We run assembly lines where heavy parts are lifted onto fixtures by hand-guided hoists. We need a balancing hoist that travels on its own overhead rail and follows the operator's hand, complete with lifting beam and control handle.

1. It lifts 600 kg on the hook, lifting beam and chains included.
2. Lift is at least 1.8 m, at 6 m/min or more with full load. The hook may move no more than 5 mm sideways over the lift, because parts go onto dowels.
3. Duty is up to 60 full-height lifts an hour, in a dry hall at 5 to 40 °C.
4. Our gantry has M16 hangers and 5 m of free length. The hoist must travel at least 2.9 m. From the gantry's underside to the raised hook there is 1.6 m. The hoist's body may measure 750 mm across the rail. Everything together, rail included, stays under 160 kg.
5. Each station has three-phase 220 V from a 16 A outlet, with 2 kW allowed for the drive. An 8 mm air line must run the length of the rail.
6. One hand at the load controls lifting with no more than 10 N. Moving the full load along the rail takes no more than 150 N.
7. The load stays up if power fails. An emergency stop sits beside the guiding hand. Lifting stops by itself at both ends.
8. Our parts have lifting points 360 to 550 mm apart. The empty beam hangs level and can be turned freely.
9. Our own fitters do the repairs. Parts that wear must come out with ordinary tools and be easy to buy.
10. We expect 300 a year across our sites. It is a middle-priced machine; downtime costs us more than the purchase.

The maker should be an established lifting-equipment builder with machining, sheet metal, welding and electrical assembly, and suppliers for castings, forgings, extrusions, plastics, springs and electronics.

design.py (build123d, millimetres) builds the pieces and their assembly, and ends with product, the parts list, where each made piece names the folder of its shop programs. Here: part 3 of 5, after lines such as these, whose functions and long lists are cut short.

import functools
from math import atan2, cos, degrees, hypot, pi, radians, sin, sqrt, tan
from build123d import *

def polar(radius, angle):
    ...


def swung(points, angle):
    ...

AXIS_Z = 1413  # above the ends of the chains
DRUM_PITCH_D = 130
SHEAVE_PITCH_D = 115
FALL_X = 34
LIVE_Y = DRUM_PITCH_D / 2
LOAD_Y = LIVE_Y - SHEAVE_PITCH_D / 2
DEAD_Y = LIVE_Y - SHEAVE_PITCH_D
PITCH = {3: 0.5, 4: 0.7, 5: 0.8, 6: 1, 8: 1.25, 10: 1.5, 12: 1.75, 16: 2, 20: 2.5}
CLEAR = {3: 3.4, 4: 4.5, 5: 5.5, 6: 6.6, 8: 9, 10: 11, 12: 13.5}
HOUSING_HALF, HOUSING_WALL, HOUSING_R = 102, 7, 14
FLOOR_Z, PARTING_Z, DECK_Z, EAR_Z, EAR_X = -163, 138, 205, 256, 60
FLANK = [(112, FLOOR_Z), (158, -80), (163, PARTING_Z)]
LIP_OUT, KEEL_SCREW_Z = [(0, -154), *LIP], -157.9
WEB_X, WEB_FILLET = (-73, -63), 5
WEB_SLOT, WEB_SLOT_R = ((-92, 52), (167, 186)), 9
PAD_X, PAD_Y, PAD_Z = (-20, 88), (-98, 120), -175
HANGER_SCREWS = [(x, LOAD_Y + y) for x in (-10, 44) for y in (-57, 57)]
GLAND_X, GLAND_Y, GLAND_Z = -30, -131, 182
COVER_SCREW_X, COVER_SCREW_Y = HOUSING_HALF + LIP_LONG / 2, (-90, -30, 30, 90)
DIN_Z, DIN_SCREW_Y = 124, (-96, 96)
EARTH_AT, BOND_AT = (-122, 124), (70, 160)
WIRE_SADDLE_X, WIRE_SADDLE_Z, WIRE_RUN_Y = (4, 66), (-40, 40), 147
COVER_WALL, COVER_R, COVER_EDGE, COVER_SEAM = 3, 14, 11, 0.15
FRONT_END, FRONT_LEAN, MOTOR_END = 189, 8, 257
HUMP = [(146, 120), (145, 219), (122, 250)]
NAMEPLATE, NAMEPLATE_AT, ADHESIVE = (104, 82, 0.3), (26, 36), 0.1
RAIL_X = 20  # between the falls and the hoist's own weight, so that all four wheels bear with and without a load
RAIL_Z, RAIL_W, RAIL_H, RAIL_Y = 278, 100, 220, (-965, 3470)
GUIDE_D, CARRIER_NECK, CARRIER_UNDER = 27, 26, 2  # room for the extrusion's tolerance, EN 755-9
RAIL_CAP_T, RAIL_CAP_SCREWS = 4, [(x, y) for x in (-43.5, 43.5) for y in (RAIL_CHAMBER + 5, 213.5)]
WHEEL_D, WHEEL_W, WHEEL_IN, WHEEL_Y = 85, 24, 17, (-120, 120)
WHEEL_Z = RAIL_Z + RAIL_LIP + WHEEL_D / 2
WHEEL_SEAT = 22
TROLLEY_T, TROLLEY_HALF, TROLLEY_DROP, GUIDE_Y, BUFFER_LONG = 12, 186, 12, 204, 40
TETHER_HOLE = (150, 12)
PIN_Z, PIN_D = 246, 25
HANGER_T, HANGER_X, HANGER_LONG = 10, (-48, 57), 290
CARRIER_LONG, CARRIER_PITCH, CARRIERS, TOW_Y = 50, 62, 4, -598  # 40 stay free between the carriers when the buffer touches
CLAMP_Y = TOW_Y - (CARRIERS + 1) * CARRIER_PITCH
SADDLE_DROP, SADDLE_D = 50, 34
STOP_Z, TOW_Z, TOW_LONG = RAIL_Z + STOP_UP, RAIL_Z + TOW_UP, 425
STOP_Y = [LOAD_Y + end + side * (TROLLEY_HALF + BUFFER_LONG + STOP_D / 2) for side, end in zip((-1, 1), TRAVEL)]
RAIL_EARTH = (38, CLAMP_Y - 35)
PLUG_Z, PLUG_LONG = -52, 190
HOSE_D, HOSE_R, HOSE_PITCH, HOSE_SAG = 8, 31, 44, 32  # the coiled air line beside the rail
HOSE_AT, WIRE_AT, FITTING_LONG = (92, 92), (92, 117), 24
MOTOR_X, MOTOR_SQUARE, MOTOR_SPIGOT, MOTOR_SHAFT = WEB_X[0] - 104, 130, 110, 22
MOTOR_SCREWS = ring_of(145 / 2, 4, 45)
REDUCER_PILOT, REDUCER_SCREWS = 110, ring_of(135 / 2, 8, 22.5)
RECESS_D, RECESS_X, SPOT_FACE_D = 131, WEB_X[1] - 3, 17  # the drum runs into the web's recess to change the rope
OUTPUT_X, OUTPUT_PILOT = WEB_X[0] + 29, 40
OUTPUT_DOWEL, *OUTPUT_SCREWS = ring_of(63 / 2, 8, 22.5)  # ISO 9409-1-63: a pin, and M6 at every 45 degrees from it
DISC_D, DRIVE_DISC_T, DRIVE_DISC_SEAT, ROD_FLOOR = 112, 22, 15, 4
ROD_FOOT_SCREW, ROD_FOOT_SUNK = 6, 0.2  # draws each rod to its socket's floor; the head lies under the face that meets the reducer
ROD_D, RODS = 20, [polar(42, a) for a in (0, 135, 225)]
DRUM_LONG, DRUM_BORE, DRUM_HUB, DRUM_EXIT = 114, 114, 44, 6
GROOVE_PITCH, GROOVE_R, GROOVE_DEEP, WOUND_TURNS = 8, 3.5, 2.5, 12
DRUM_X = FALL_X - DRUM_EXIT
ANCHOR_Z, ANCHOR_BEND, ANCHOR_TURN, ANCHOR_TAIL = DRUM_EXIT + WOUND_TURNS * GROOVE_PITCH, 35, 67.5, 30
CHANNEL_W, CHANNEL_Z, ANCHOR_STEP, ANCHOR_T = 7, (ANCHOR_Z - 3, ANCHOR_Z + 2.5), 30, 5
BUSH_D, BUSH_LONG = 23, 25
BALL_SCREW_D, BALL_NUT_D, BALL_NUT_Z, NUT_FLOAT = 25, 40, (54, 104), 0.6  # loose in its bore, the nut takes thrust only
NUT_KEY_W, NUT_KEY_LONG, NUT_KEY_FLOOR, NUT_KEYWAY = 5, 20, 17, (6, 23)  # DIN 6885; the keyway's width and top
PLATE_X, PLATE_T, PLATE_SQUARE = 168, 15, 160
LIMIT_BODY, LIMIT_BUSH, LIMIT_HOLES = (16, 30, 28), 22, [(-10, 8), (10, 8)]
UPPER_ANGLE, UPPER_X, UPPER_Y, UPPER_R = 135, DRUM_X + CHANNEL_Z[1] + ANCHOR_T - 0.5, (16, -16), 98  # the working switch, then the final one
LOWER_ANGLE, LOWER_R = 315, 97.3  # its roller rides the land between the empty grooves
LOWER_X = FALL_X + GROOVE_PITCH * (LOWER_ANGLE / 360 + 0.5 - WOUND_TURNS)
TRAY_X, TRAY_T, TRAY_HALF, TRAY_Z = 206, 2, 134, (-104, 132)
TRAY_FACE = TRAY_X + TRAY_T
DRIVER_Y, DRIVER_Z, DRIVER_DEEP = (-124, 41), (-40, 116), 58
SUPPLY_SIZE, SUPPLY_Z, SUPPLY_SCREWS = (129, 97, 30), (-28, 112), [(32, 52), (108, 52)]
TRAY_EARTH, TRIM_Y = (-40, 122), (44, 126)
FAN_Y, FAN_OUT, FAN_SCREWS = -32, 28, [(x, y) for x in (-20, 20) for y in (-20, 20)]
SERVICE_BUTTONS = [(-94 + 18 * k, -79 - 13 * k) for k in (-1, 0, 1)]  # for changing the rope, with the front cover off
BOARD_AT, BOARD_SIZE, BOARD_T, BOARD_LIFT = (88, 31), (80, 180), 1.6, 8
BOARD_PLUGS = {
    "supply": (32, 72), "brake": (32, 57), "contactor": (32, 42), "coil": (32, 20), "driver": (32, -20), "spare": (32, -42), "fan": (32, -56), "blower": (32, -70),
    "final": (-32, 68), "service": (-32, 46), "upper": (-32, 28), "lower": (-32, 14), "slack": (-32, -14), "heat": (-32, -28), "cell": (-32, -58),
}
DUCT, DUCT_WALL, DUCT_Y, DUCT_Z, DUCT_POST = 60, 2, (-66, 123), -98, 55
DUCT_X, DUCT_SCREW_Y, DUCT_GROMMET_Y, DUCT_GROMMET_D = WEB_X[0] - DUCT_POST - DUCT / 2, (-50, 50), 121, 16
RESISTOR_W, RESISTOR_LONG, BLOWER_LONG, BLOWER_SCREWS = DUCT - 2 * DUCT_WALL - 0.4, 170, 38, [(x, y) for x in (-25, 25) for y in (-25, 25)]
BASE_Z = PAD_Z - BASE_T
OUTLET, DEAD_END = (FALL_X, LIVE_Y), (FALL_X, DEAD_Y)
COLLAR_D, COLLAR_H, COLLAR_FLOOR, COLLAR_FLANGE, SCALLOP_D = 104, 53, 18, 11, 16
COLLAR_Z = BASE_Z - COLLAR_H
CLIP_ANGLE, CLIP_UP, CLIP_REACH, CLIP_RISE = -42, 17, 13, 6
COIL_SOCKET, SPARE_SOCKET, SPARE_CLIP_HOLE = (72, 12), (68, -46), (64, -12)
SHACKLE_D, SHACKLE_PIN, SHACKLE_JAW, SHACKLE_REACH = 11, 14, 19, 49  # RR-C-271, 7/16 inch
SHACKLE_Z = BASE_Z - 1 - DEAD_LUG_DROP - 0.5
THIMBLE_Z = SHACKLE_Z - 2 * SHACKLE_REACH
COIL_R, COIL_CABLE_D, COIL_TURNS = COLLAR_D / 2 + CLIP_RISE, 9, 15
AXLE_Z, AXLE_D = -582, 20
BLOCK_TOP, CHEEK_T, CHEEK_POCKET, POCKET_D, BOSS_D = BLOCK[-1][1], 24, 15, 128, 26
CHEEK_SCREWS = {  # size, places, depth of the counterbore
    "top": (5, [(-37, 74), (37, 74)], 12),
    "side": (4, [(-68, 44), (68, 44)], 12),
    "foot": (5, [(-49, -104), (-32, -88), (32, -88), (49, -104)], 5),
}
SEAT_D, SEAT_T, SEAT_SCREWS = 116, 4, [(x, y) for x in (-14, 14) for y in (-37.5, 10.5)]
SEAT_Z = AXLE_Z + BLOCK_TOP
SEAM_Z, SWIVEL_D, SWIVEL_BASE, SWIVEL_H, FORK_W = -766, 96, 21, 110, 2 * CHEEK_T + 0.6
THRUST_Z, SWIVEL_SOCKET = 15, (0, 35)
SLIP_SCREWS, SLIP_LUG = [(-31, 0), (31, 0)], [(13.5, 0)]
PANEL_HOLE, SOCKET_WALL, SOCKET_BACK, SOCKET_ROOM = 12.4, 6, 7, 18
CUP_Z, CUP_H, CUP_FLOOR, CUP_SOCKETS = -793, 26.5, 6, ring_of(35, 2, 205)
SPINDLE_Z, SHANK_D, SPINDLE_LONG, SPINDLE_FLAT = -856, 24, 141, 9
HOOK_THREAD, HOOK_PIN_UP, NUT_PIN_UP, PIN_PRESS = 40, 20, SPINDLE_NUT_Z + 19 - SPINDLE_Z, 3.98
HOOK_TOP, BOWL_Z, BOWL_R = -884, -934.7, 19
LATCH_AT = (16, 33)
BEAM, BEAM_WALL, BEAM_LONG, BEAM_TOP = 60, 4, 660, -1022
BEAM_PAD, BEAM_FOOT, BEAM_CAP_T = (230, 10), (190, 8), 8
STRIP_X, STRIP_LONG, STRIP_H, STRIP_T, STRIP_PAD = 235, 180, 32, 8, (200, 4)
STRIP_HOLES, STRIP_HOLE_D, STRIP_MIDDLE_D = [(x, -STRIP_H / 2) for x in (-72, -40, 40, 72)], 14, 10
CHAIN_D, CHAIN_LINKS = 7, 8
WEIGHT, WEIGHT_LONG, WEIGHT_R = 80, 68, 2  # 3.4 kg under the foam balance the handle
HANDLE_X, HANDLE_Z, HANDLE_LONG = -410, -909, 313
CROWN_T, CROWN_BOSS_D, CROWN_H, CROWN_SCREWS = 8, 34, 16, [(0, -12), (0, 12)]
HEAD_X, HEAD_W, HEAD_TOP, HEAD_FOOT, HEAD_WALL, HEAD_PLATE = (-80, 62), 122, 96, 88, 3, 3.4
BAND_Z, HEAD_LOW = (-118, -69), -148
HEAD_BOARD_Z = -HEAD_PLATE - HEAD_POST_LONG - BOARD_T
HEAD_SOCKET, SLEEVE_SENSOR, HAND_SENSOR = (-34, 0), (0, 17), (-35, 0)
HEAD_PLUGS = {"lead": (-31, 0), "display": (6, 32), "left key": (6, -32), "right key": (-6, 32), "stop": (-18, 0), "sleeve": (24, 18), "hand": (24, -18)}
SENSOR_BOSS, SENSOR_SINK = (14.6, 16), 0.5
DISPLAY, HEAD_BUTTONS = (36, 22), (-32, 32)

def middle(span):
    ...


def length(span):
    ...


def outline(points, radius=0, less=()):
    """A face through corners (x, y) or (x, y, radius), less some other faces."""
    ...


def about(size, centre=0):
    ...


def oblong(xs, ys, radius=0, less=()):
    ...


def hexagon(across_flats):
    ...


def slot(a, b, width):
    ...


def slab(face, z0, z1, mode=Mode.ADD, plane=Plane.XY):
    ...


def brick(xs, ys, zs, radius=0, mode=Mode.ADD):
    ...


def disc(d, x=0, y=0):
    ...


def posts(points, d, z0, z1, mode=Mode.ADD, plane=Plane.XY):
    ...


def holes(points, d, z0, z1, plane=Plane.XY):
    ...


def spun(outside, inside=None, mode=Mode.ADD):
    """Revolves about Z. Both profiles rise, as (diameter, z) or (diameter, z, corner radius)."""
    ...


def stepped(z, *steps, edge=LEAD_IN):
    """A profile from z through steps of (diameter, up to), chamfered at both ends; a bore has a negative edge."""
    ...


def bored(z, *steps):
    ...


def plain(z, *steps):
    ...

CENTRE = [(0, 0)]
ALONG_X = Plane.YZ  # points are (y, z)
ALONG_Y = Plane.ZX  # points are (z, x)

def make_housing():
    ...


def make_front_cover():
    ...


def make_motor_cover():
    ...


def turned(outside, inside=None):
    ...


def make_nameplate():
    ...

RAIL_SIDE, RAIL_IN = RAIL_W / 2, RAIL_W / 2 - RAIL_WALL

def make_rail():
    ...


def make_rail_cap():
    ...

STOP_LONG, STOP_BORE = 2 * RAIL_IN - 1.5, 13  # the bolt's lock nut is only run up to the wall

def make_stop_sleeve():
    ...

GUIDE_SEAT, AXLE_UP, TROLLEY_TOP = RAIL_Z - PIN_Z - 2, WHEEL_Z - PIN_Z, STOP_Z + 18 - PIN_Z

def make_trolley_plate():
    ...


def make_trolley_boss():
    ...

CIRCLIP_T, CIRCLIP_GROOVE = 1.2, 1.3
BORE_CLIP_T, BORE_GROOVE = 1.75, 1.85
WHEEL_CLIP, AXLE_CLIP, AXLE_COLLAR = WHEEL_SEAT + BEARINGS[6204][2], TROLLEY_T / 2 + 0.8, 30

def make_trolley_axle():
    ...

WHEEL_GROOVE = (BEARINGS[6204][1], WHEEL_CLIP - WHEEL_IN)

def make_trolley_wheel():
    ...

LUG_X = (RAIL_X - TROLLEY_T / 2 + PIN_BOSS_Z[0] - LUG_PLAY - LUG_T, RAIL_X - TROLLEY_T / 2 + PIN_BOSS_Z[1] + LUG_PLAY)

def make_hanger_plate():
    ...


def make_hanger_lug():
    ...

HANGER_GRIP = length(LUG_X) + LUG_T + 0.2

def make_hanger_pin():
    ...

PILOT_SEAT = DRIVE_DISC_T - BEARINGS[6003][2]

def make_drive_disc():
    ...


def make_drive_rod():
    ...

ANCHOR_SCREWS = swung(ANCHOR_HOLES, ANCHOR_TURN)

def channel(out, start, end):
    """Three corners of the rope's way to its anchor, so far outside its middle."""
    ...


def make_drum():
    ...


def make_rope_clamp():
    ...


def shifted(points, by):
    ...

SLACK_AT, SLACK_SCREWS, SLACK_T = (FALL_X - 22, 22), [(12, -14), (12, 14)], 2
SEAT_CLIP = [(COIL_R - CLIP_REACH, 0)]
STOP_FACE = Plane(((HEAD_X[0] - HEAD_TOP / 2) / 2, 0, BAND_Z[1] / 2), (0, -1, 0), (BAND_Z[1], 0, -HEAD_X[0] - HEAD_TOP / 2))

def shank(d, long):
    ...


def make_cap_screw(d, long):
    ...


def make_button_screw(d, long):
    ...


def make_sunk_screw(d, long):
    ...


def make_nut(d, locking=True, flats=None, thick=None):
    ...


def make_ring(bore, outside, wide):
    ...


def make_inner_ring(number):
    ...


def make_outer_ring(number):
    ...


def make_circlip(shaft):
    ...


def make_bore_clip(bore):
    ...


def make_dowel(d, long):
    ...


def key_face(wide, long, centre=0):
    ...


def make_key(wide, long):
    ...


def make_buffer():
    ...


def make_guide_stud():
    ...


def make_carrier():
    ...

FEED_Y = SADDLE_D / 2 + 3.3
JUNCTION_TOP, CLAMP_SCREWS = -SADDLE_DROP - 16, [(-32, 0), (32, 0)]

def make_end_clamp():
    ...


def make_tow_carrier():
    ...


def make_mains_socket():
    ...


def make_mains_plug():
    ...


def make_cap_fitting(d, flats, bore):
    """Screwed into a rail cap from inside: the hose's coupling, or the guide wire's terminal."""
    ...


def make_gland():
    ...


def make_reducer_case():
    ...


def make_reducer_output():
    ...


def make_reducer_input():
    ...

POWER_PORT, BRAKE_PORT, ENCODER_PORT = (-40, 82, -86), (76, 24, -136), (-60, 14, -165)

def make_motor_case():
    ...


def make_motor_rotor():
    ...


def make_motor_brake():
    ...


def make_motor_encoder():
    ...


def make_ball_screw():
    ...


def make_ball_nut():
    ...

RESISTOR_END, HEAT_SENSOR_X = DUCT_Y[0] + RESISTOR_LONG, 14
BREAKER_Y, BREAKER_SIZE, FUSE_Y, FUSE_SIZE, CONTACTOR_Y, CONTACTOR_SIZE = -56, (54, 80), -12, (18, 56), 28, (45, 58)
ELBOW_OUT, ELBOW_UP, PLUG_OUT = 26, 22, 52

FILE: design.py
@functools.cache
def make_cable_clip():
    with BuildPart() as clip:
        brick((-5, CLIP_REACH), about(10), (0, 1))
        posts([(CLIP_RISE, CLIP_REACH)], COIL_CABLE_D + 2.6, -5, 5, plane=ALONG_Y)
        holes([(CLIP_RISE, CLIP_REACH)], COIL_CABLE_D + 0.8, -5, 5, ALONG_Y)
        holes(CENTRE, CLEAR[4], 0, 1)
    return clip.part


def make_grommet(hole, thick, bore, lip):
    return turned(stepped(-lip, (hole + 5, 0), (hole, thick), (hole + 5, thick + lip), edge=lip / 2), bored(-lip, (bore, thick + lip)))


def make_slot_trim():
    def slot_face(grown):
        return oblong(*[(low - grown, high + grown) for low, high in WEB_SLOT], WEB_SLOT_R + grown)

    with BuildPart() as trim:
        for ends, grown in (((WEB_X[0] - 1.5, WEB_X[0]), 2), (WEB_X, 0), ((WEB_X[1], WEB_X[1] + 1.5), 2)):
            slab(slot_face(grown).cut(slot_face(-1.5)).faces()[0], *ends)
    return trim.part


@functools.cache
def make_wire_saddle():
    with BuildPart() as clip:
        brick(about(26), about(20), (0, 2), 2)
        slab(oblong((1, 12), about(19), 2, [oblong((2, 10.5), about(16), 1)]), -3, 3, plane=ALONG_Y)
    return clip.part


def make_edge_trim():
    with BuildPart() as trim:
        brick(TRIM_Y, (-6, 2), (-1.5, TRAY_T + 1.5))
        brick(TRIM_Y, (-6, 0), (0, TRAY_T), mode=Mode.SUBTRACT)
    return trim.part


def wire_form(d, *edges):
    path = Wire(edges)
    return Solid.sweep(Plane(path @ 0, z_dir=path % 0) * disc(d), path)


def u_bend(d, radius, leg):
    """Round bar in the XZ plane, its ends on z = 0 and its bow below."""
    left, right = (-radius, 0, -leg), (radius, 0, -leg)
    return wire_form(d, Edge.make_line((-radius, 0, 0), left), Edge.make_three_point_arc(left, (0, 0, -leg - radius), right), Edge.make_line(right, (radius, 0, 0)))


SHACKLE_SIDE = SHACKLE_JAW / 2 + SHACKLE_D + 1
SHACKLE_LEG = (SHACKLE_JAW / 2 + SHACKLE_SIDE) / 2


@functools.cache
def make_shackle():
    with BuildPart() as shackle:
        add(u_bend(SHACKLE_D, SHACKLE_LEG, SHACKLE_REACH + SHACKLE_D / 2 - SHACKLE_LEG))
        for x in (-SHACKLE_SIDE, SHACKLE_JAW / 2):
            add(ALONG_X.offset(x) * turned([(25, 0, 5.5), (25, SHACKLE_D + 1, 5.5)]))
        holes(CENTRE, SHACKLE_PIN, -SHACKLE_SIDE, 0, ALONG_X)
        holes(CENTRE, SHACKLE_PIN + 0.4, 0, SHACKLE_SIDE, ALONG_X)
    return shackle.part


@functools.cache
def make_shackle_pin():
    with BuildPart() as pin:
        spun([*shank(SHACKLE_PIN, 2 * SHACKLE_SIDE + 1), (20, 0), (20, 3)])
        slab(outline([(-7, 3), (7, 3), (7, 17, 6), (-7, 17, 6)], less=[disc(5, 0, 10)]), -3, 3, plane=ALONG_X)
    return pin.part


FERRULE = (-74, -40)


def make_rope_eye():
    radius, centre = 14, SHACKLE_PIN / 2 + 4 - 14
    x, z = polar(radius, -18)
    with BuildPart() as eye:
        left, right = (-x, 0, centre + z), (x, 0, centre + z)
        foot = x - 36 * tan(radians(18))
        add(wire_form(8, Edge.make_three_point_arc(left, (0, 0, centre + radius), right)))
        for side, top in ((-1, left), (1, right)):
            add(wire_form(7, Edge.make_line(top, (side * foot, 0, top[2] - 36))))
        slab(slot((-4, 0), (4, 0), 13), *FERRULE)
        posts([(6.5, 0)], 6, FERRULE[0] - 10, FERRULE[0])
    return eye.part


def make_tether_clip():
    with BuildPart() as clip:
        add(Pos(0, 0, 22) * u_bend(5, 9, 22))
        brick(about(30), about(14), (6.5, 12), 4)
        for x in (-9, 9):
            slab(Pos(x, 0) * hexagon(8), 12, 16)
    return clip.part


def make_slip_stator():
    with BuildPart() as stator:
        posts(CENTRE, 50, -18, 0)
        slab(slot(*SLIP_SCREWS, 10), -2, 0)
        holes(CENTRE, 32.2, -18, 0)
        holes(SLIP_SCREWS, CLEAR[3], -2, 0)
    return stator.part


def make_slip_rotor():
    high = SEAM_Z - CUP_Z - CUP_FLOOR
    with BuildPart() as rotor:
        spun(plain(0, (32, high - 1), (23.5, high)), plain(0, (20, high)))
        posts(SLIP_LUG, 3, -4, 0)
    return rotor.part


HOOK_BOWL = [(105, 7, 7), (85, 12, 10), (55, 18, 14), (25, 22, 17), (0, 23, 18), (-25, 24, 19), (-55, 25, 20), (-85, 25, 21), (-115, 24, 21)]  # angle from the saddle, depth, width
HOOK_NECK = [((-19, 26), 44, 22, 20), ((-9, 36), 46, 20, 19), ((-2, 45), 58, 15, 16)]  # centre, climb, depth, width
HOOK_UP = HOOK_TOP - BOWL_Z


def make_hook():
    rows = [(polar(BOWL_R + deep / 2, angle - 90), angle + 180, deep, wide) for angle, deep, wide in HOOK_BOWL] + HOOK_NECK
    with BuildPart() as hook:
        loft([Plane((0, *centre), (1, 0, 0), (0, *polar(1, climb))) * oblong(about(wide), about(deep), 0.45 * min(wide, deep)) for centre, climb, deep, wide in rows])
        spun([(16, HOOK_UP - 16), (24, HOOK_UP - 11, 4), (23, HOOK_UP, 3)])
        slab(slot((0, LATCH_AT[1] + 7), LATCH_AT, 10), -3, 3, plane=ALONG_X)
        holes([LATCH_AT], PIN_PRESS, -3, 3, ALONG_X)
    return hook.part


STUD_LONG = SPINDLE_Z + HOOK_THREAD - HOOK_TOP


def make_hook_stud():
    with BuildPart() as stud:
        spun([(16, 0), (16, STUD_LONG - 1), (14, STUD_LONG)])
        # The slot is one pitch longer than the pin is thick, so the pin passes wherever the threads start.
        slab(key_face(4.2, 4.2 + PITCH[16], SPINDLE_Z + HOOK_PIN_UP - HOOK_TOP), -9, 9, Mode.SUBTRACT, ALONG_X)
    return stud.part


def make_hook_latch():
    with BuildPart() as latch:
        slab(outline([(-4.5, 4.5, 4), (-4.5, -8), (-0.8, -29), (2.2, -29), (4.5, -8), (4.5, 4.5, 4)]), -4.3, 4.3, plane=ALONG_X)
        brick(about(6.2), about(12), (-12, 6), mode=Mode.SUBTRACT)
        holes(CENTRE, 4.1, -5, 5, ALONG_X)
    return latch.part


@functools.cache
def make_chain():
    """Hangs from the origin, the inside of its long top link."""
    with BuildPart() as chain:
        top = 0
        for k in range(CHAIN_LINKS):
            inside, radius = (58, 12) if k == 0 else (34, 9.5)
            path = Plane.XZ * slot((0, CHAIN_D / 2 - radius), (0, radius - CHAIN_D / 2 - inside), 2 * radius).outer_wire()
            add(Pos(0, 0, top) * Rot(0, 0, 90 * (k + 1)) * wire_form(CHAIN_D, *path.edges()), clean=False)
            top -= inside + 0.3
    return chain.part


def make_beam_bumper():
    with BuildPart() as bumper:
        brick(about(100), about(100), (-4, 81), 8)
        fillet(bumper.faces().sort_by(Axis.Z)[-1].edges(), 6)
        brick(about(WEIGHT), about(WEIGHT), (-4, WEIGHT_LONG), WEIGHT_R, Mode.SUBTRACT)
    return bumper.part


# ---------------------------------------------------------------- places
UP, DOWN, FRONT, BACK, AHEAD, BEHIND = (0, 0, 1), (0, 0, -1), (1, 0, 0), (-1, 0, 0), (0, 1, 0), (0, -1, 0)
FLIP = Rot(180, 0, 0)


def world(x, y, z):
    return [x, y, z + AXIS_Z]


def at(x, y, z, way=UP, turn=0):
    """A place in the hoist's sizes, with the piece's z along way; where way is level, the piece's y points up."""
    across = FRONT if way in (UP, DOWN) else Vector(UP).cross(Vector(way))
    return Location(Plane(world(x, y, z), across, way)) * Rot(0, 0, turn)


def pattern(place, points, piece, turn=Location()):
    return [place * Pos(*p) * turn * piece for p in points]


WHEELS = [(side, LOAD_Y + y) for y in WHEEL_Y for side in (-1, 1)]
GUIDES = [(RAIL_X, LOAD_Y + side * GUIDE_Y) for side in (-1, 1)]
CARRIER_Y = [TOW_Y - (k + 1) * CARRIER_PITCH for k in range(CARRIERS)]
LIMIT_WAY, KEY_WAY, CLIP_WAY = (0, *polar(1, UPPER_ANGLE)), (0, *polar(1, 45)), (*polar(1, CLIP_ANGLE), 0)
ON_STRIP = Location(Plane(world(0, *polar(PLATE_SQUARE / 2, UPPER_ANGLE)), FRONT, LIMIT_WAY))
LIMITS = {  # the shoulder of each switch, and the way that its plunger is pressed
    name: (Vector(x, *swung([(r, -y)], angle)[0]), Vector(0, *polar(1, angle)))
    for name, x, y, r, angle in (("upper", UPPER_X, UPPER_Y[0], UPPER_R, UPPER_ANGLE), ("final", UPPER_X, UPPER_Y[1], UPPER_R, UPPER_ANGLE), ("lower", LOWER_X, 0, LOWER_R, LOWER_ANGLE))}
ON_LIMITS = [Location(Plane(world(*shoulder), FRONT, way)) for shoulder, way in LIMITS.values()]
ON_DRUM = at(DRUM_X, 0, 0, FRONT)
ON_DUCT, ON_BLOWER = at(DUCT_X, 0, DUCT_Z, AHEAD), at(DUCT_X, DUCT_Y[0], DUCT_Z, BEHIND)
ON_TRAY = at(TRAY_FACE, 0, 0, FRONT)
SUPPLY_AT = (TRAY_X - TRAY_T - SUPPLY_SCREWS[0][1], TRAY_HALF + TRAY_T, middle(SUPPLY_Z))
ON_SUPPLY = at(*SUPPLY_AT, BEHIND, 90)
FAN_AT = (TRAY_FACE + TRAY_T + FAN_OUT, FAN_Y, TRAY_Z[0] - TRAY_T)
ON_COLLAR = at(*shifted([polar(COLLAR_D / 2, CLIP_ANGLE)], OUTLET)[0], COLLAR_Z + CLIP_UP, CLIP_WAY, -90)
ON_SEAT = at(FALL_X + SEAT_CLIP[0][0], LIVE_Y, SEAT_Z + SEAT_T)
ON_BLOCK = at(FALL_X, LOAD_Y, AXLE_Z, FRONT)
ON_HANDLE = at(FALL_X + HANDLE_X, LOAD_Y, HANDLE_Z)
NAMEPLATE_WAY = (cos(radians(FRONT_LEAN)), 0, -sin(radians(FRONT_LEAN)))
ELBOW_TURN, TETHER_CLIP, TETHER_WAY = 35, (-48, -126, -178), (0.3, 0.55, -0.78)
FOOT_Z = BEAM_TOP + BEAM_PAD[1]
STRIP_Z = BEAM_TOP - BEAM - STRIP_PAD[1]
CHAIN_Z = STRIP_Z + STRIP_HOLES[0][1] - STRIP_HOLE_D / 2 + 1.03
CHAINS = [(side * STRIP_X + x, 0) for side in (-1, 1) for x, _ in STRIP_HOLES]


def plumb(z, x=0, way=UP, turn=0):
    return at(FALL_X + x, LOAD_Y, z, way, turn)


SWIVEL_SOCKETS = [plumb(SEAM_Z + SWIVEL_BASE) * Pos(*SWIVEL_SOCKET), *[plumb(CUP_Z) * Pos(*p) * FLIP for p in CUP_SOCKETS]]
EARTHS = [at(WEB_X[0], *EARTH_AT, BACK), at(WEB_X[0], *BOND_AT, BACK), ON_TRAY * Pos(*TRAY_EARTH), at(RAIL_X + RAIL_EARTH[0], RAIL_EARTH[1], RAIL_Z, DOWN)]


def inside_flank(x, z):
    (y0, z0), (y1, z1) = FLANK[1:]
    lean = (y1 - y0) / (z1 - z0)
    return at(x, y0 + lean * (z - z0), z, (0, -1, lean)) * Pos(0, 0, HOUSING_WALL)


def on_wheels(out, piece):
    return [at(RAIL_X + side * out, y, WHEEL_Z, (side, 0, 0)) * piece for side, y in WHEELS]


def cheek_screws(row, long):
    size, places, deep = CHEEK_SCREWS[row]
    return pattern(ON_BLOCK * Pos(0, 0, CHEEK_T - deep), places, make_cap_screw(size, long))


# ---------------------------------------------------------------- cable runs
def spot(body, point, way):
    return [body, world(*point), list(Vector(way).normalized())]


def run(body, corners, radius):
    """Straight lengths through corners, with bends of that radius."""
    corners = [Vector(p) for p in corners]
    through = [spot(body, corners[0], corners[1] - corners[0])]
    for before, here, after in zip(corners, corners[1:], corners[2:]):
        a, b = (here - before).normalized(), (after - here).normalized()
        back = radius * tan(radians(a.get_angle(b)) / 2)
        through += [spot(body, here - a * back, a), spot(body, here + b * back, b)]
    through.append(spot(body, corners[-1], corners[-1] - corners[-2]))
    return [p for p, q in zip(through, [None, *through]) if q is None or (Vector(p[1]) - Vector(q[1])).length > 0.01]


def drape(body, points, first=None, last=None):
    """A smooth curve through points."""
    points = [Vector(p) for p in points]
    legs = [(b - a).normalized() for a, b in zip(points, points[1:])]
    return [spot(body, p, way) for p, way in zip(points, [first or legs[0], *[a + b for a, b in zip(legs, legs[1:])], last or legs[-1]])]


def cable(d, finish, through):
    return {"d": d, "finish": finish, "through": through}


def lead(d, corners, finish="black rubber", body="hoist"):
    return cable(d, finish, run(body, corners, 3.3 * d))


def twin(corners, apart, body="hoist"):
    """Two cores side by side."""
    return [lead(1.4, [Vector(p) + Vector(apart) * side for p in corners], finish, body) for side, finish in ((1, "red plastic"), (-1, "black plastic"))]


def coil(body, start, end, top, bottom):
    steps = round((end - start) / 60)
    fall = (bottom - top) / radians(end - start) / COIL_R
    angles = [(start + (end - start) * k / steps, top + (bottom - top) * k / steps) for k in range(steps + 1)]
    return [spot(body, (*shifted([polar(COIL_R, a)], OUTLET)[0], z), (*polar(1, a + 90), fall)) for a, z in angles]


def spiral_cable():
    clip, seat = COLLAR_Z + CLIP_UP - CLIP_REACH, SEAT_Z + SEAT_T + CLIP_RISE
    stack = seat + 12 + (COIL_TURNS - 1) * (COIL_CABLE_D + 0.2)
    start = (*shifted([polar(ELBOW_OUT, ELBOW_TURN)], COIL_SOCKET)[0], BASE_Z - ELBOW_UP)
    round_collar = [spot("hoist", (*shifted([polar(r, a)], OUTLET)[0], BASE_Z - down), (*polar(1, a + 90), -0.06)) for r, a, down in ((76, 25, 24), (70, 85, 29), (63, 145, 36), (59, 205, 43), (58, 262, 48))]
    elbow = (FALL_X, LOAD_Y + SWIVEL_SOCKET[1] + ELBOW_OUT, SEAM_Z + SWIVEL_BASE + ELBOW_UP)
    tail = [(FALL_X + COIL_R, LIVE_Y + 6, seat), (FALL_X + 53, LIVE_Y + 39, seat - 14), (FALL_X + 36, LIVE_Y + 46, seat - 56), (FALL_X + 10, LIVE_Y + 36, AXLE_Z - 10), (FALL_X, LIVE_Y + 30, AXLE_Z - 62), (FALL_X, elbow[1] + 34, elbow[2] + 32), elbow]
    return [
        spot("hoist", start, (*polar(1, ELBOW_TURN), 0)), *round_collar, *coil("hoist", CLIP_ANGLE, CLIP_ANGLE + 60, clip, clip - 2),
        *coil("hoist", 78, 660, clip - 8, stack + 26), *coil("block", 0, 300, stack + 20, stack + 2),
        *coil("block", 0, 360 * (COIL_TURNS - 1), stack, seat + 12), *coil("block", 60, 300, seat + 10, seat + 1), *drape("block", tail, AHEAD)[:-2], *drape("fork", tail, last=BEHIND)[-2:]]


def wound_rope():
    """From the outlet round the drum, and on through the channel under its clamp."""
    climb, centre, x = GROOVE_PITCH / (pi * DRUM_PITCH_D), DRUM_PITCH_D / 2 - ANCHOR_BEND, DRUM_X + middle(CHANNEL_Z)
    turns = [spot("drum", (FALL_X + GROOVE_PITCH * a / 360, *polar(DRUM_PITCH_D / 2, a)), (climb, *polar(1, a + 90))) for a in range(0, 360 * WOUND_TURNS + 1, 45)]
    bend = [spot("drum", (x, centre + y, z), (0, -z, y)) for y, z in (polar(ANCHOR_BEND, a) for a in (ANCHOR_TURN / 2, ANCHOR_TURN))]
    return [*turns, *bend, spot("drum", (x, *channel(0, 0, ANCHOR_TAIL)[-1]), (0, *polar(1, ANCHOR_TURN + 90)))]


def live_fall():
    return [spot("hoist", (*OUTLET, 0), DOWN), spot("block", (*OUTLET, AXLE_Z), DOWN)]


def dead_fall():
    under = [spot("block", (FALL_X, LOAD_Y + y, AXLE_Z + z), (0, z, -y)) for y, z in (polar(SHEAVE_PITCH_D / 2, -a) for a in range(0, 181, 30))]
    return [*under, spot("thimble", (*DEAD_END, THIMBLE_Z + FERRULE[0]), UP)]


def festoon(x):
    hangers = [("rail", CLAMP_Y), *[(f"carrier {k + 1}", CARRIER_Y[k]) for k in reversed(range(CARRIERS))], ("trolley", TOW_Y)]
    z = RAIL_Z - SADDLE_DROP
    through = [spot("rail", (x, CLAMP_Y - FEED_Y, RAIL_Z + JUNCTION_TOP), UP)]
    for (body, y), low in zip(hangers, (-430, -300, -450, -455, -375, None)):
        through += [spot(body, (x, y - dy, z + dz), (0, dz, dy)) for dy, dz in (polar(FEED_Y, a) for a in (0, 60, 120, 180))]
        if low:
            through += [spot(body, (x, y + CARRIER_PITCH / 2 - dy, low - dz), (0, dz, -dy)) for dy, dz in (polar(22, a) for a in (0, 90, 180))]
    return [*through, spot("trolley", (x, TOW_Y + FEED_Y, PLUG_Z + PLUG_LONG), DOWN)]


def beside_rail(start, y):
    """A point of the sagging line from one rail cap to the other."""
    along = (y - middle(RAIL_Y)) / (length(RAIL_Y) / 2 - FITTING_LONG)
    return Vector(RAIL_X - start[0], y, RAIL_Z + start[1] - HOSE_SAG * (1 - along ** 4))


def guide_wire():
    span = length(RAIL_Y) - 2 * FITTING_LONG
    return drape("rail", [beside_rail(WIRE_AT, RAIL_Y[0] + FITTING_LONG + span * k / 12) for k in range(13)])


def air_hose():
    quarters = range(4 * int((length(RAIL_Y) - 240) / HOSE_PITCH) + 1)
    turns = [spot("rail", beside_rail(HOSE_AT, RAIL_Y[0] + 120 + HOSE_PITCH * k / 4) + Vector(x, 0, z), (-z, HOSE_PITCH / (2 * pi), x)) for k in quarters for x, z in [polar(HOSE_R, 90 * k - 90)]]
    return [spot("rail", beside_rail(HOSE_AT, RAIL_Y[0] + FITTING_LONG), AHEAD), *turns, spot("rail", beside_rail(HOSE_AT, RAIL_Y[1] - FITTING_LONG), AHEAD)]


def mains_lead():
    plug = [(RAIL_X, TOW_Y + FEED_Y, PLUG_Z - 12), (RAIL_X - 4, -552, -182)]
    loop = [(-2, -482, -243), (-14, -400, -238), (-18, -340, -120), (-26, -288, 46), (GLAND_X, -222, 156), (GLAND_X, GLAND_Y - 30, GLAND_Z), (GLAND_X, GLAND_Y + 22, GLAND_Z)]
    return [*drape("trolley", plug, DOWN, (-0.1, 0.5, -0.85)), *drape("hoist", loop[:-1], (-0.2, 0.9, -0.35), AHEAD), spot("hoist", loop[-1], AHEAD)]

def tether(side, over):
    """Half of the sling that passes through the trolley's eye, round the housing, through the clip and round a leg of the upper shackle."""
    bend = 13
    eye = Vector(RAIL_X, LOAD_Y - TETHER_HOLE[0], PIN_Z + TETHER_HOLE[1] - 5 - bend)
    leg = Vector(FALL_X - SHACKLE_LEG, DEAD_Y, SHACKLE_Z - 31)
    clip, bow = Vector(TETHER_CLIP) + Vector(2.2 * side, 0, 0), leg + Vector(bend * side, 0, 0)
    return [
        spot("trolley", eye + Vector(bend + 4, 0, 0), (0, 0, side)), *[spot("trolley", eye + Vector(x, 0, bend * side), BACK) for x in (4, -10)],
        *drape("hoist", [*over, clip - Vector(TETHER_WAY) * 10], last=TETHER_WAY),
        *drape("hoist", [clip + Vector(TETHER_WAY) * 10, (-12 + 8 * side, -104, -226 + 8 * side), bow + Vector(-4, -34, 10), bow], TETHER_WAY, AHEAD),
        spot("hoist", leg + Vector(0, bend, 0), (-side, 0, 0))]


def mousing(body, z, out, bow):
    """Locking wire from the eye of a shackle's pin round its leg."""
    half, across = [(10, 0, 0), (8.5, 7, 3), (2.5, 10, 13), (-6, 7, 17)], Vector(out).cross(Vector(bow))
    loop = [*half, (-12.5, 0, 17.5), *[(u, -v, w) for u, v, w in reversed(half)]]
    return drape(body, [Vector(*DEAD_END, z) + Vector(out) * (SHACKLE_SIDE + u) + across * v + Vector(bow) * w for u, v, w in loop], tuple(across), tuple(across))


def rail_earth():
    x, y = RAIL_X + RAIL_EARTH[0], RAIL_EARTH[1]
    return lead(3, [(x - 14, y, RAIL_Z + JUNCTION_TOP), (x - 14, y, RAIL_Z - 44), (x, y, RAIL_Z - 24), (x, y, RAIL_Z - 5)], "green plastic", "rail")


BOARD_TOP = TRAY_FACE + BOARD_LIFT + BOARD_T


def board_plug(name, out=0):
    return BOARD_TOP + out, *shifted([BOARD_PLUGS[name]], BOARD_AT)[0]


def over_tray(name, out, y, z, x):
    """From a plug of the control board up over the tray's edge, and back to x."""
    return [board_plug(name), board_plug(name, out), (BOARD_TOP + out, y, z), (x, y, z)]


def inner_wiring():
    gear_x, slot_z, driver_x, top = WEB_X[0] - 32, middle(WEB_SLOT[1]), TRAY_FACE + 38, DRIVER_Z[1]
    breaker, fuse, contactor = [about(high, DIN_Z) for _, high in (BREAKER_SIZE, FUSE_SIZE, CONTACTOR_SIZE)]
    supply_top, inlet = SUPPLY_AT[2] + SUPPLY_SIZE[0] / 2, GLAND_Y + 22
    power, brake, encoder = [(MOTOR_X + x, y, z) for y, z, x in (POWER_PORT, BRAKE_PORT, ENCODER_PORT)]
    limits = {name: [shoulder + way * (LIMIT_BODY[2] + out) for out in (24, 0)] for name, (shoulder, way) in LIMITS.items()}
    colours = ("brown plastic", "black plastic", "grey plastic")
    lower, cell, slack, spare, _, coiled = [[(x + side * 5, WIRE_RUN_Y, z) for z in (66, -62)] for x in WIRE_SADDLE_X for side in (-1, 0, 1)]
    blower = (DUCT_Y[0] - BLOWER_LONG / 2, DUCT_Z - 18)
    hub = Vector(SERVICE_BUTTONS[1])
    return [
        *[lead(3, [(GLAND_X + 3 * k, inlet, GLAND_Z + 2), (GLAND_X + 3 * k, BREAKER_Y + 18 * k, GLAND_Z + 2), (gear_x, BREAKER_Y + 18 * k, slot_z), (gear_x, BREAKER_Y + 18 * k, breaker[1])], colours[k]) for k in (-1, 0, 1)],
        lead(3, [(GLAND_X, inlet, GLAND_Z - 2), (GLAND_X, -84, GLAND_Z - 2), (gear_x + 14, -84, slot_z), (gear_x + 8, *EARTH_AT), (WEB_X[0] - 5, *EARTH_AT)], "green plastic"),
        lead(3, [(WEB_X[0] - 5, *BOND_AT), (gear_x + 14, *BOND_AT), (gear_x + 14, 32, slot_z), (90, 32, slot_z), (170, TRAY_EARTH[0], 143), (TRAY_FACE + 20, TRAY_EARTH[0], 143),
                 (TRAY_FACE + 20, *TRAY_EARTH), (TRAY_FACE + 5, *TRAY_EARTH)], "green plastic"),
        *[lead(3, [(gear_x + 5 * k, BREAKER_Y + 18 * k, breaker[0]), (gear_x + 5 * k, BREAKER_Y + 18 * k, 70), (gear_x + 5 * k, CONTACTOR_Y + 12 * k, 70), (gear_x + 5 * k, CONTACTOR_Y + 12 * k, contactor[0])], colours[k]) for k in (-1, 0, 1)],
        lead(7, [(gear_x, CONTACTOR_Y - 8, contactor[1]), (gear_x, CONTACTOR_Y - 8, slot_z), (70, CONTACTOR_Y - 8, slot_z), (150, 20, 148), (driver_x, 20, 148), (driver_x, 20, top)]),
        *[lead(3, [(gear_x + 12 * side, y, z) for y, z in ((BREAKER_Y + 18 * side, breaker[0]), (BREAKER_Y + 18 * side, 72), (FUSE_Y + 4 * side, 72), (FUSE_Y + 4 * side, fuse[0]))], colours[side]) for side in (-1, 1)],
        *[lead(2.4, [(gear_x, y, fuse[1]), (gear_x, y, slot_z + 4), (x, y, slot_z + 4), (x, 80, slot_z + 4), (x, 128, 160), (x, 128, supply_top)], colours[side]) for side in (-1, 1) for x, y in [(122 - 4 * side, FUSE_Y + 4 * side)]],
        lead(9, [(driver_x, -100, top), (driver_x, -100, 150), (116, -100, 150), (66, -124, 62), (-140, -122, 62), (power[0], -118, power[2]), power], "orange plastic"),
        lead(6, [(driver_x, -70, top), (driver_x, -70, 150), (110, -70, 150), (60, -104, 54), (-100, -104, 52), (encoder[0], -104, encoder[2]), encoder], "green plastic"),
        lead(5, [(driver_x, 34, top), (driver_x, 34, 145), (175, 34, 145), (50, 108, 52), (DUCT_X - 2, 108, 52), (DUCT_X - 2, DUCT_GROMMET_Y, -30), (DUCT_X - 2, DUCT_GROMMET_Y, DUCT_Z),
                 (DUCT_X - 2, RESISTOR_END, DUCT_Z)], "white plastic"),
        *twin([*over_tray("supply", 16, 122, 140, 180), (180, 122, supply_top)], AHEAD),
        lead(4, [*over_tray("brake", 22, 100, 142, 120), (70, 112, 62), (brake[0] + 50, 112, 62), (brake[0], 112, brake[2]), brake]),
        lead(4, [*over_tray("contactor", 30, 94, 150, 170), (90, 42, slot_z), (gear_x, 42, slot_z), (gear_x, 42, contactor[1])], "grey plastic"),
        lead(5, [*over_tray("coil", 35, 112, 152, 94), *coiled, (COIL_SOCKET[0], 84, -128), (*COIL_SOCKET, -128), (*COIL_SOCKET, PAD_Z + 1)]),
        lead(4, [*over_tray("spare", 42, 106, 156, 82), *spare, (SPARE_SOCKET[0] - 4, 80, -118), (*SPARE_SOCKET, -118), (*SPARE_SOCKET, PAD_Z + 1)]),
        lead(4, [*over_tray("cell", 57, 84, 149, 4), *cell, (-2, 76, -124), (-2, DEAD_Y, -124), (-2, DEAD_Y, PAD_Z + 9), (FALL_X - 22, DEAD_Y, PAD_Z + 9)], "grey plastic"),
        *twin([*over_tray("slack", 39, 76, 144, 16), *slack, (18, 70, -100), (18, SLACK_AT[1] + 2, -108), (18, SLACK_AT[1] + 2, PAD_Z + 52)], AHEAD),
        lead(3, [*over_tray("final", 15, 56, 141, UPPER_X), (UPPER_X, -76, 144), *limits["final"]], "yellow plastic"),
        lead(3, [*over_tray("upper", 27, 50, 139, UPPER_X), (UPPER_X, -72, 139), *limits["upper"]], "grey plastic"),
        *twin([*over_tray("lower", 33, 71, 151, -4), *lower, (-24, 132, -84), *limits["lower"]], (0.5, 0.7, 0.5)),
        lead(5, [board_plug("driver"), board_plug("driver", 32), (BOARD_TOP + 32, 80, -12), (BOARD_TOP + 32, DRIVER_Y[1], -12)], "grey plastic"),
        *twin([board_plug("fan"), board_plug("fan", 22), (BOARD_TOP + 22, 90, -70), (FAN_AT[0], 40, FAN_AT[2] + 5), (FAN_AT[0], FAN_Y + 25, FAN_AT[2] + 5)], (0.5, 0, 1)),
        *twin([*over_tray("blower", 49, 118, 146, 106), (60, 119, 70), (-92, 119, 70), (-92, 119, -60), (-92, 84, blower[1]), (-92, *blower), (DUCT_X + DUCT / 2, *blower)], (0, 0.7, -0.7)),
        *twin([*over_tray("heat", 46, 89, 146, 104), (60, 104, 68), (-110, 104, 68), (-140, 122, 68), (DUCT_X + 12, 124, 30), (DUCT_X + 3, DUCT_GROMMET_Y, -50), (DUCT_X + 3, DUCT_GROMMET_Y, DUCT_Z + 18),
               (DUCT_X + HEAT_SENSOR_X, DUCT_GROMMET_Y, DUCT_Z), (DUCT_X + HEAT_SENSOR_X, RESISTOR_END + 6, DUCT_Z)], (0.8, 0, 0)),
        lead(4, [*over_tray("service", 21, 66, 148, 194), (194, -112, 100), (150, -112, -50), (150, *SERVICE_BUTTONS[1]), (TRAY_FACE - 18, *SERVICE_BUTTONS[1])], "grey plastic"),
        *[core for end in SERVICE_BUTTONS[::2] for y, z, _ in [hub + (Vector(end) - hub).normalized() * 3]
          for core in twin([(TRAY_FACE - 18, y, z), (TRAY_FACE - 28, y, z), (TRAY_FACE - 28, *end), (TRAY_FACE - 18, *end)], (0, 0.6, 0.8))],
    ]


def swivel_wiring():
    """The sockets come on the slip ring's leads; those of the cup have the slack to be fitted before it is closed."""
    socket = (FALL_X, LOAD_Y + SWIVEL_SOCKET[1])
    runs = [lead(2, [(*socket, SEAM_Z + SWIVEL_BASE - SOCKET_WALL - SOCKET_BACK), (*socket, SEAM_Z - 7), (FALL_X, LOAD_Y + 25, SEAM_Z - 7)], body="fork")]
    loop = [(16, 130, 1.2), (38, 130, 1.2), (39, 90, 1.2), (39, 50, 3), (35.5, 22, 5), (35, 9.8, 5)]  # radius, angle from the socket, height
    for angle in (degrees(atan2(y, x)) for x, y in CUP_SOCKETS):
        runs.append(lead(1.5, [(*shifted([polar(r, angle + on)], (FALL_X, LOAD_Y))[0], CUP_Z + CUP_FLOOR + up) for r, on, up in loop], body="hook"))
    return runs


HANK, HANK_TURNS, HANK_PITCH = (40, 84), 4, 5.5  # the spare length of the handle's lead
HANK_PLANE = Plane((FALL_X + HANDLE_X + 18, LOAD_Y - HEAD_W / 2 - 5, HANDLE_Z - 112), FRONT, BEHIND).rotated((0, -30, 0))


def on_hank(point, way):
    return spot("hook", HANK_PLANE.from_local_coords(point), HANK_PLANE.from_local_coords(way) - HANK_PLANE.origin)


def handle_lead():
    x, y = shifted(CUP_SOCKETS, (FALL_X, LOAD_Y))[0]
    plug = Vector(FALL_X + HANDLE_X + HEAD_SOCKET[0], LOAD_Y, HANDLE_Z + CROWN_T + PLUG_OUT)
    way = [(x, y, CUP_Z - PLUG_OUT), (-34, -14, -892), (-62, -24, -950), (-150, -44, -976), (-240, -66, -996), (-292, -80, -1016)]
    hank = [on_hank((HANK[0] * c, HANK[1] * s, HANK_PITCH * (HANK_TURNS - a / 360)), (-HANK[0] * s, HANK[1] * c, 0)) for a in range(0, 360 * HANK_TURNS + 1, 30) for c, s in [polar(1, a)]]
    bow = [plug + Vector(p) for p in ((52, -62, -90), (26, -44, -12), (13, -21, 24), (0, 0, 0))]
    return [*drape("hook", way, DOWN, BACK), *hank, *drape("hook", bow, last=DOWN)]


def hank_tie(end):
    half = HANK_PITCH * HANK_TURNS / 2
    return [on_hank((0, end * HANK[1] + y, half + end * HANK_PITCH / 4 + z + (half - 2) * (1 if a < 180 else -1)), (0, -z, y)) for a in (1, 90, 179, 181, 270, 359, 1) for y, z in [polar(4, a)]]


def handle_wiring():
    def wire(plug, rise, *corners):
        start = [(*HEAD_PLUGS[plug], HEAD_BOARD_Z + BOARD_T), (*HEAD_PLUGS[plug], rise)]
        return twin([(FALL_X + HANDLE_X + x, LOAD_Y + y, HANDLE_Z + z) for x, y, z in [*start, *corners]], AHEAD, "hook")

    band, low = middle(BAND_Z), HEAD_BOARD_Z - 8
    return [
        *wire("lead", -76, (-28, 14, -52), (-28, 14, -34), (*HEAD_SOCKET, -22), (*HEAD_SOCKET, CROWN_T - 11)),
        *wire("stop", STOP_FACE.offset(-50).origin.Z, tuple(STOP_FACE.offset(-30).origin)),
        *wire("display", -76, (-10, 12, -76), (-52, 8, -76), (-54, 8, band), (HEAD_X[0] + 10, 8, band)),
        *wire("left key", -80, (-14, -42, -80), (-48, HEAD_BUTTONS[0], band), (HEAD_X[0] + 18, HEAD_BUTTONS[0], band)),
        *wire("right key", -80, (-18, 42, -80), (-48, HEAD_BUTTONS[1], band), (HEAD_X[0] + 18, HEAD_BUTTONS[1], band)),
        *wire("sleeve", -82, (36, 32, -82), (36, 32, low), (*SLEEVE_SENSOR, low), (*SLEEVE_SENSOR, HEAD_LOW + SENSOR_SINK + 25)),
        *wire("hand", -82, (36, -32, -82), (36, -32, low), (-10, -15, low), (*HAND_SENSOR, low), (*HAND_SENSOR, HEAD_LOW + SENSOR_SINK + 25)),
    ]


# ---------------------------------------------------------------- words for the product
def many(piece, count, first=1):
    return [f"{piece}-{k}" for k in range(first, first + count)]


def one(*pieces):
    return [f"{piece}-1" for piece in pieces]


def put(copies, way=None, travel=40, **more):
    return {"put": copies, **({"from": list(way), "travel": travel} if way else {}), **more}


def group(name, steps, way, travel, **more):
    return [{"group": name, "steps": steps}, put(["@" + name], way, travel, **more)]


def within(steps):
    return [c for step in steps for c in (within(step["steps"]) if "group" in step else step["put"]) if not c.startswith("@")]


def made(material, finish, *names):
    return {name: {"folder": name.lower().replace(" ", "_"), "material": material, "finish": finish} for name in names}


def bought(what, finish, grams, material="steel", **more):
    return {"bought": what, "finish": finish, "material": material, "grams": grams, **more}


def male(d, start, end, pitch=None):
    return [{"male": True, "d": d, "pitch": pitch or PITCH[d], "from": [0, 0, start], "to": [0, 0, end]}]


def female(d, points, start, end, pitch=None):
    return [{"male": False, "d": d, "pitch": pitch or PITCH[d], "from": [*p, start], "to": [*p, end]} for p in points]


def joint(name, kind, on, moves, point, axis, **more):
    return {"name": name, "type": kind, "on": on, "moves": moves, "at": world(*point), "axis": list(axis), **more}


def joined(how, copies, others):
    return [[a, b, how] for a, b in zip(copies, others * len(copies) if len(others) == 1 else others)]


if __name__ == "__main__":
    assembly = Compound(children=[
        at(RAIL_X, RAIL_Y[0], RAIL_Z, AHEAD) * make_rail(),  # Rail-1
        *[at(RAIL_X, y, RAIL_Z, AHEAD) * cap for cap in [make_rail_cap()] for y in (RAIL_Y[0] - RAIL_CAP_T, RAIL_Y[1])],  # Rail cap
        *[at(RAIL_X - HOSE_AT[0], y, RAIL_Z + HOSE_AT[1], way) * make_cap_fitting(12, 17, HOSE_D) for y, way in zip(RAIL_Y, (AHEAD, BEHIND))],  # Hose coupling
        *[at(RAIL_X - WIRE_AT[0], y, RAIL_Z + WIRE_AT[1], way) * make_cap_fitting(6, 10, 3) for y, way in zip(RAIL_Y, (AHEAD, BEHIND))],  # Wire terminal
        *[at(RAIL_X - HOSE_AT[0], y, RAIL_Z + HOSE_AT[1], way) * Pos(0, 0, RAIL_CAP_T) * make_nut(12, False) for y, way in zip(RAIL_Y, (BEHIND, AHEAD))],  # Coupling nut
        *[at(RAIL_X - WIRE_AT[0], y, RAIL_Z + WIRE_AT[1], way) * Pos(0, 0, RAIL_CAP_T) * make_nut(6) for y, way in zip(RAIL_Y, (BEHIND, AHEAD))],  # Terminal nut
        *[at(RAIL_X, y, RAIL_Z, way) * Pos(*p, RAIL_CAP_T) * make_cap_screw(5, 16) for y, way in zip(RAIL_Y, (BEHIND, AHEAD)) for p in RAIL_CAP_SCREWS],  # Rail cap screw
        *pattern(at(RAIL_X - STOP_LONG / 2, 0, STOP_Z, FRONT), [(y, 0) for y in STOP_Y], make_stop_sleeve()),  # Stop sleeve
        *[at(RAIL_X + RAIL_SIDE, y, STOP_Z, FRONT) * make_cap_screw(12, 120) for y in STOP_Y],  # Stop bolt
        *[at(RAIL_X - RAIL_SIDE, y, STOP_Z, BACK) * make_nut(12) for y in STOP_Y],  # Stop nut
        at(RAIL_X, CLAMP_Y, RAIL_Z) * make_end_clamp(),  # End clamp-1
        *pattern(at(RAIL_X, CLAMP_Y, RAIL_Z - 16), CLAMP_SCREWS, make_cap_screw(8, 16), FLIP),  # End clamp screw
        *[at(RAIL_X, y, RAIL_Z) * make_carrier() for y in CARRIER_Y],  # Carrier
        at(RAIL_X, TOW_Y, RAIL_Z) * make_tow_carrier(),  # Tow carrier-1
        at(RAIL_X, TOW_Y + FEED_Y, PLUG_Z) * make_mains_socket(),  # Mains socket-1
        at(RAIL_X, TOW_Y + FEED_Y, PLUG_Z) * make_mains_plug(),  # Mains plug-1
        at(RAIL_X, LOAD_Y - TROLLEY_HALF + 13, TOW_Z, AHEAD) * turned(shank(8, TOW_LONG)),  # Tow rod-1
        *[at(RAIL_X, y, TOW_Z, way) * make_nut(8, False) for y, way in ((LOAD_Y - TROLLEY_HALF, BEHIND), (TOW_Y + CARRIER_LONG / 2, AHEAD))],  # Tow nut

        at(RAIL_X - TROLLEY_T / 2, LOAD_Y, PIN_Z, FRONT) * make_trolley_plate(),  # Trolley plate-1
        at(RAIL_X - TROLLEY_T / 2, LOAD_Y, PIN_Z, FRONT) * make_trolley_boss(),  # Trolley boss-1
        *pattern(at(RAIL_X, LOAD_Y, WHEEL_Z, FRONT), [(y, 0) for y in WHEEL_Y], make_trolley_axle()),  # Trolley axle
        *on_wheels(WHEEL_IN, make_trolley_wheel()),  # Trolley wheel
        *on_wheels(WHEEL_SEAT, make_inner_ring(6204)),  # Wheel bearing inner
        *on_wheels(WHEEL_SEAT, make_outer_ring(6204)),  # Wheel bearing outer
        *on_wheels(WHEEL_CLIP, make_circlip(20)),  # Wheel circlip
        *on_wheels(WHEEL_CLIP, make_bore_clip(WHEEL_GROOVE[0])),  # Wheel bore circlip
        *pattern(at(RAIL_X - AXLE_CLIP - CIRCLIP_T, LOAD_Y, WHEEL_Z, FRONT), [(y, 0) for y in WHEEL_Y], make_circlip(PIN_D)),  # Axle circlip
        *[at(*p, PIN_Z + GUIDE_SEAT) * make_guide_stud() for p in GUIDES],  # Guide stud
        *[at(*p, PIN_Z + GUIDE_SEAT + 2.1) * make_ring(10.1, GUIDE_D, 10) for p in GUIDES],  # Guide roller
        *[at(RAIL_X, LOAD_Y + side * TROLLEY_HALF, STOP_Z, (0, side, 0)) * buffer for buffer in [make_buffer()] for side in (-1, 1)],  # Buffer
        at(0, 0, DECK_Z) * make_hanger_plate(),  # Hanger plate-1
        *[at(x, LOAD_Y, PIN_Z, FRONT) * lug for lug in [make_hanger_lug()] for x in LUG_X],  # Hanger lug
        *pattern(at(0, 0, DECK_Z + HANGER_T), HANGER_SCREWS, make_cap_screw(10, 30)),  # Hanger screw
        at(LUG_X[0], LOAD_Y, PIN_Z, FRONT) * make_hanger_pin(),  # Hanger pin-1
        at(LUG_X[0] + HANGER_GRIP, LOAD_Y, PIN_Z, FRONT) * make_circlip(PIN_D),  # Hanger circlip-1

        at(0, 0, 0, FRONT) * make_housing(),  # Housing-1
        at(HOUSING_HALF + COVER_SEAM, 0, 0, FRONT) * make_front_cover(),  # Front cover-1
        at(-HOUSING_HALF - COVER_SEAM, 0, 0, BACK) * make_motor_cover(),  # Motor cover-1
        *[at(side * COVER_SCREW_X, y, HUMP[-1][1] - 0.12) * make_button_screw(5, 12) for side in (1, -1) for y in COVER_SCREW_Y],  # Cover screw
        *[at(side * COVER_SCREW_X, 0, KEEL_SCREW_Z, DOWN) * make_button_screw(5, 12) for side in (1, -1)],  # Keel screw
        at(HOUSING_HALF + COVER_SEAM + FRONT_END, 0, 0, NAMEPLATE_WAY) * Pos(*NAMEPLATE_AT, ADHESIVE) * make_nameplate(),  # Nameplate-1
        at(GLAND_X, GLAND_Y, GLAND_Z, BEHIND) * make_gland(),  # Mains gland-1

        at(WEB_X[0], 0, 0, FRONT) * make_reducer_case(),  # Reducer case-1
        at(WEB_X[0], 0, 0, FRONT) * make_reducer_output(),  # Reducer output-1
        at(WEB_X[0], 0, 0, FRONT) * make_reducer_input(),  # Reducer input-1
        *pattern(at(RECESS_X, 0, 0, FRONT), REDUCER_SCREWS, make_sunk_screw(6, 16)),  # Reducer screw
        at(MOTOR_X, 0, 0, FRONT) * make_motor_case(),  # Motor stator-1
        at(MOTOR_X, 0, 0, FRONT) * make_motor_rotor(),  # Motor rotor-1
        at(MOTOR_X, 0, 0, FRONT) * make_motor_brake(),  # Motor brake-1
        at(MOTOR_X, 0, 0, FRONT) * make_motor_encoder(),  # Motor encoder-1
        *pattern(at(MOTOR_X - 12, 0, 0, BACK), MOTOR_SCREWS, make_cap_screw(8, 25)),  # Motor screw
        at(OUTPUT_X - 8, *OUTPUT_DOWEL, FRONT) * make_dowel(6, 16),  # Output dowel-1
        at(OUTPUT_X, 0, 0, FRONT) * make_drive_disc(),  # Drive disc-1
        *pattern(at(OUTPUT_X + DRIVE_DISC_SEAT, 0, 0, FRONT), OUTPUT_SCREWS, make_cap_screw(6, 25)),  # Output screw
        at(OUTPUT_X + PILOT_SEAT, 0, 0, FRONT) * make_inner_ring(6003),  # Pilot bearing inner-1
        at(OUTPUT_X + PILOT_SEAT, 0, 0, FRONT) * make_outer_ring(6003),  # Pilot bearing outer-1
        *pattern(at(OUTPUT_X + ROD_FLOOR, 0, 0, FRONT), RODS, make_drive_rod()),  # Drive rod
        *pattern(at(OUTPUT_X + ROD_FOOT_SUNK, 0, 0, FRONT), RODS, make_sunk_screw(ROD_FOOT_SCREW, 16), FLIP),  # Rod foot screw
        ON_DRUM * make_drum(),  # Drum-1
        *[at(DRUM_X + z, *p, FRONT) * make_ring(ROD_D + 0.08, BUSH_D + 0.06, BUSH_LONG) for z in (DRUM_HUB, DRUM_LONG - BUSH_LONG) for p in RODS],  # Drum bush
        ON_DRUM * Pos(0, 0, CHANNEL_Z[1]) * Rot(0, 0, ANCHOR_TURN) * make_rope_clamp(),  # Rope clamp-1
        *pattern(ON_DRUM * Pos(0, 0, CHANNEL_Z[1] + ANCHOR_T), ANCHOR_SCREWS, make_button_screw(6, 16)),  # Rope anchor screw
        at(0, 0, 0, FRONT, 45) * make_ball_screw(),  # Ball screw-1
        ON_DRUM * make_ball_nut(),  # Ball nut-1
        ON_DRUM * ALONG_X.location * Pos(0, middle(BALL_NUT_Z), NUT_KEY_FLOOR) * make_key(NUT_KEY_W, NUT_KEY_LONG),  # Drum key-1
        *pattern(ON_DRUM, [(0, 0, z) for z in (BALL_NUT_Z[0] - BORE_CLIP_T, BALL_NUT_Z[1])], make_bore_clip(BALL_NUT_D)),  # Drum circlip
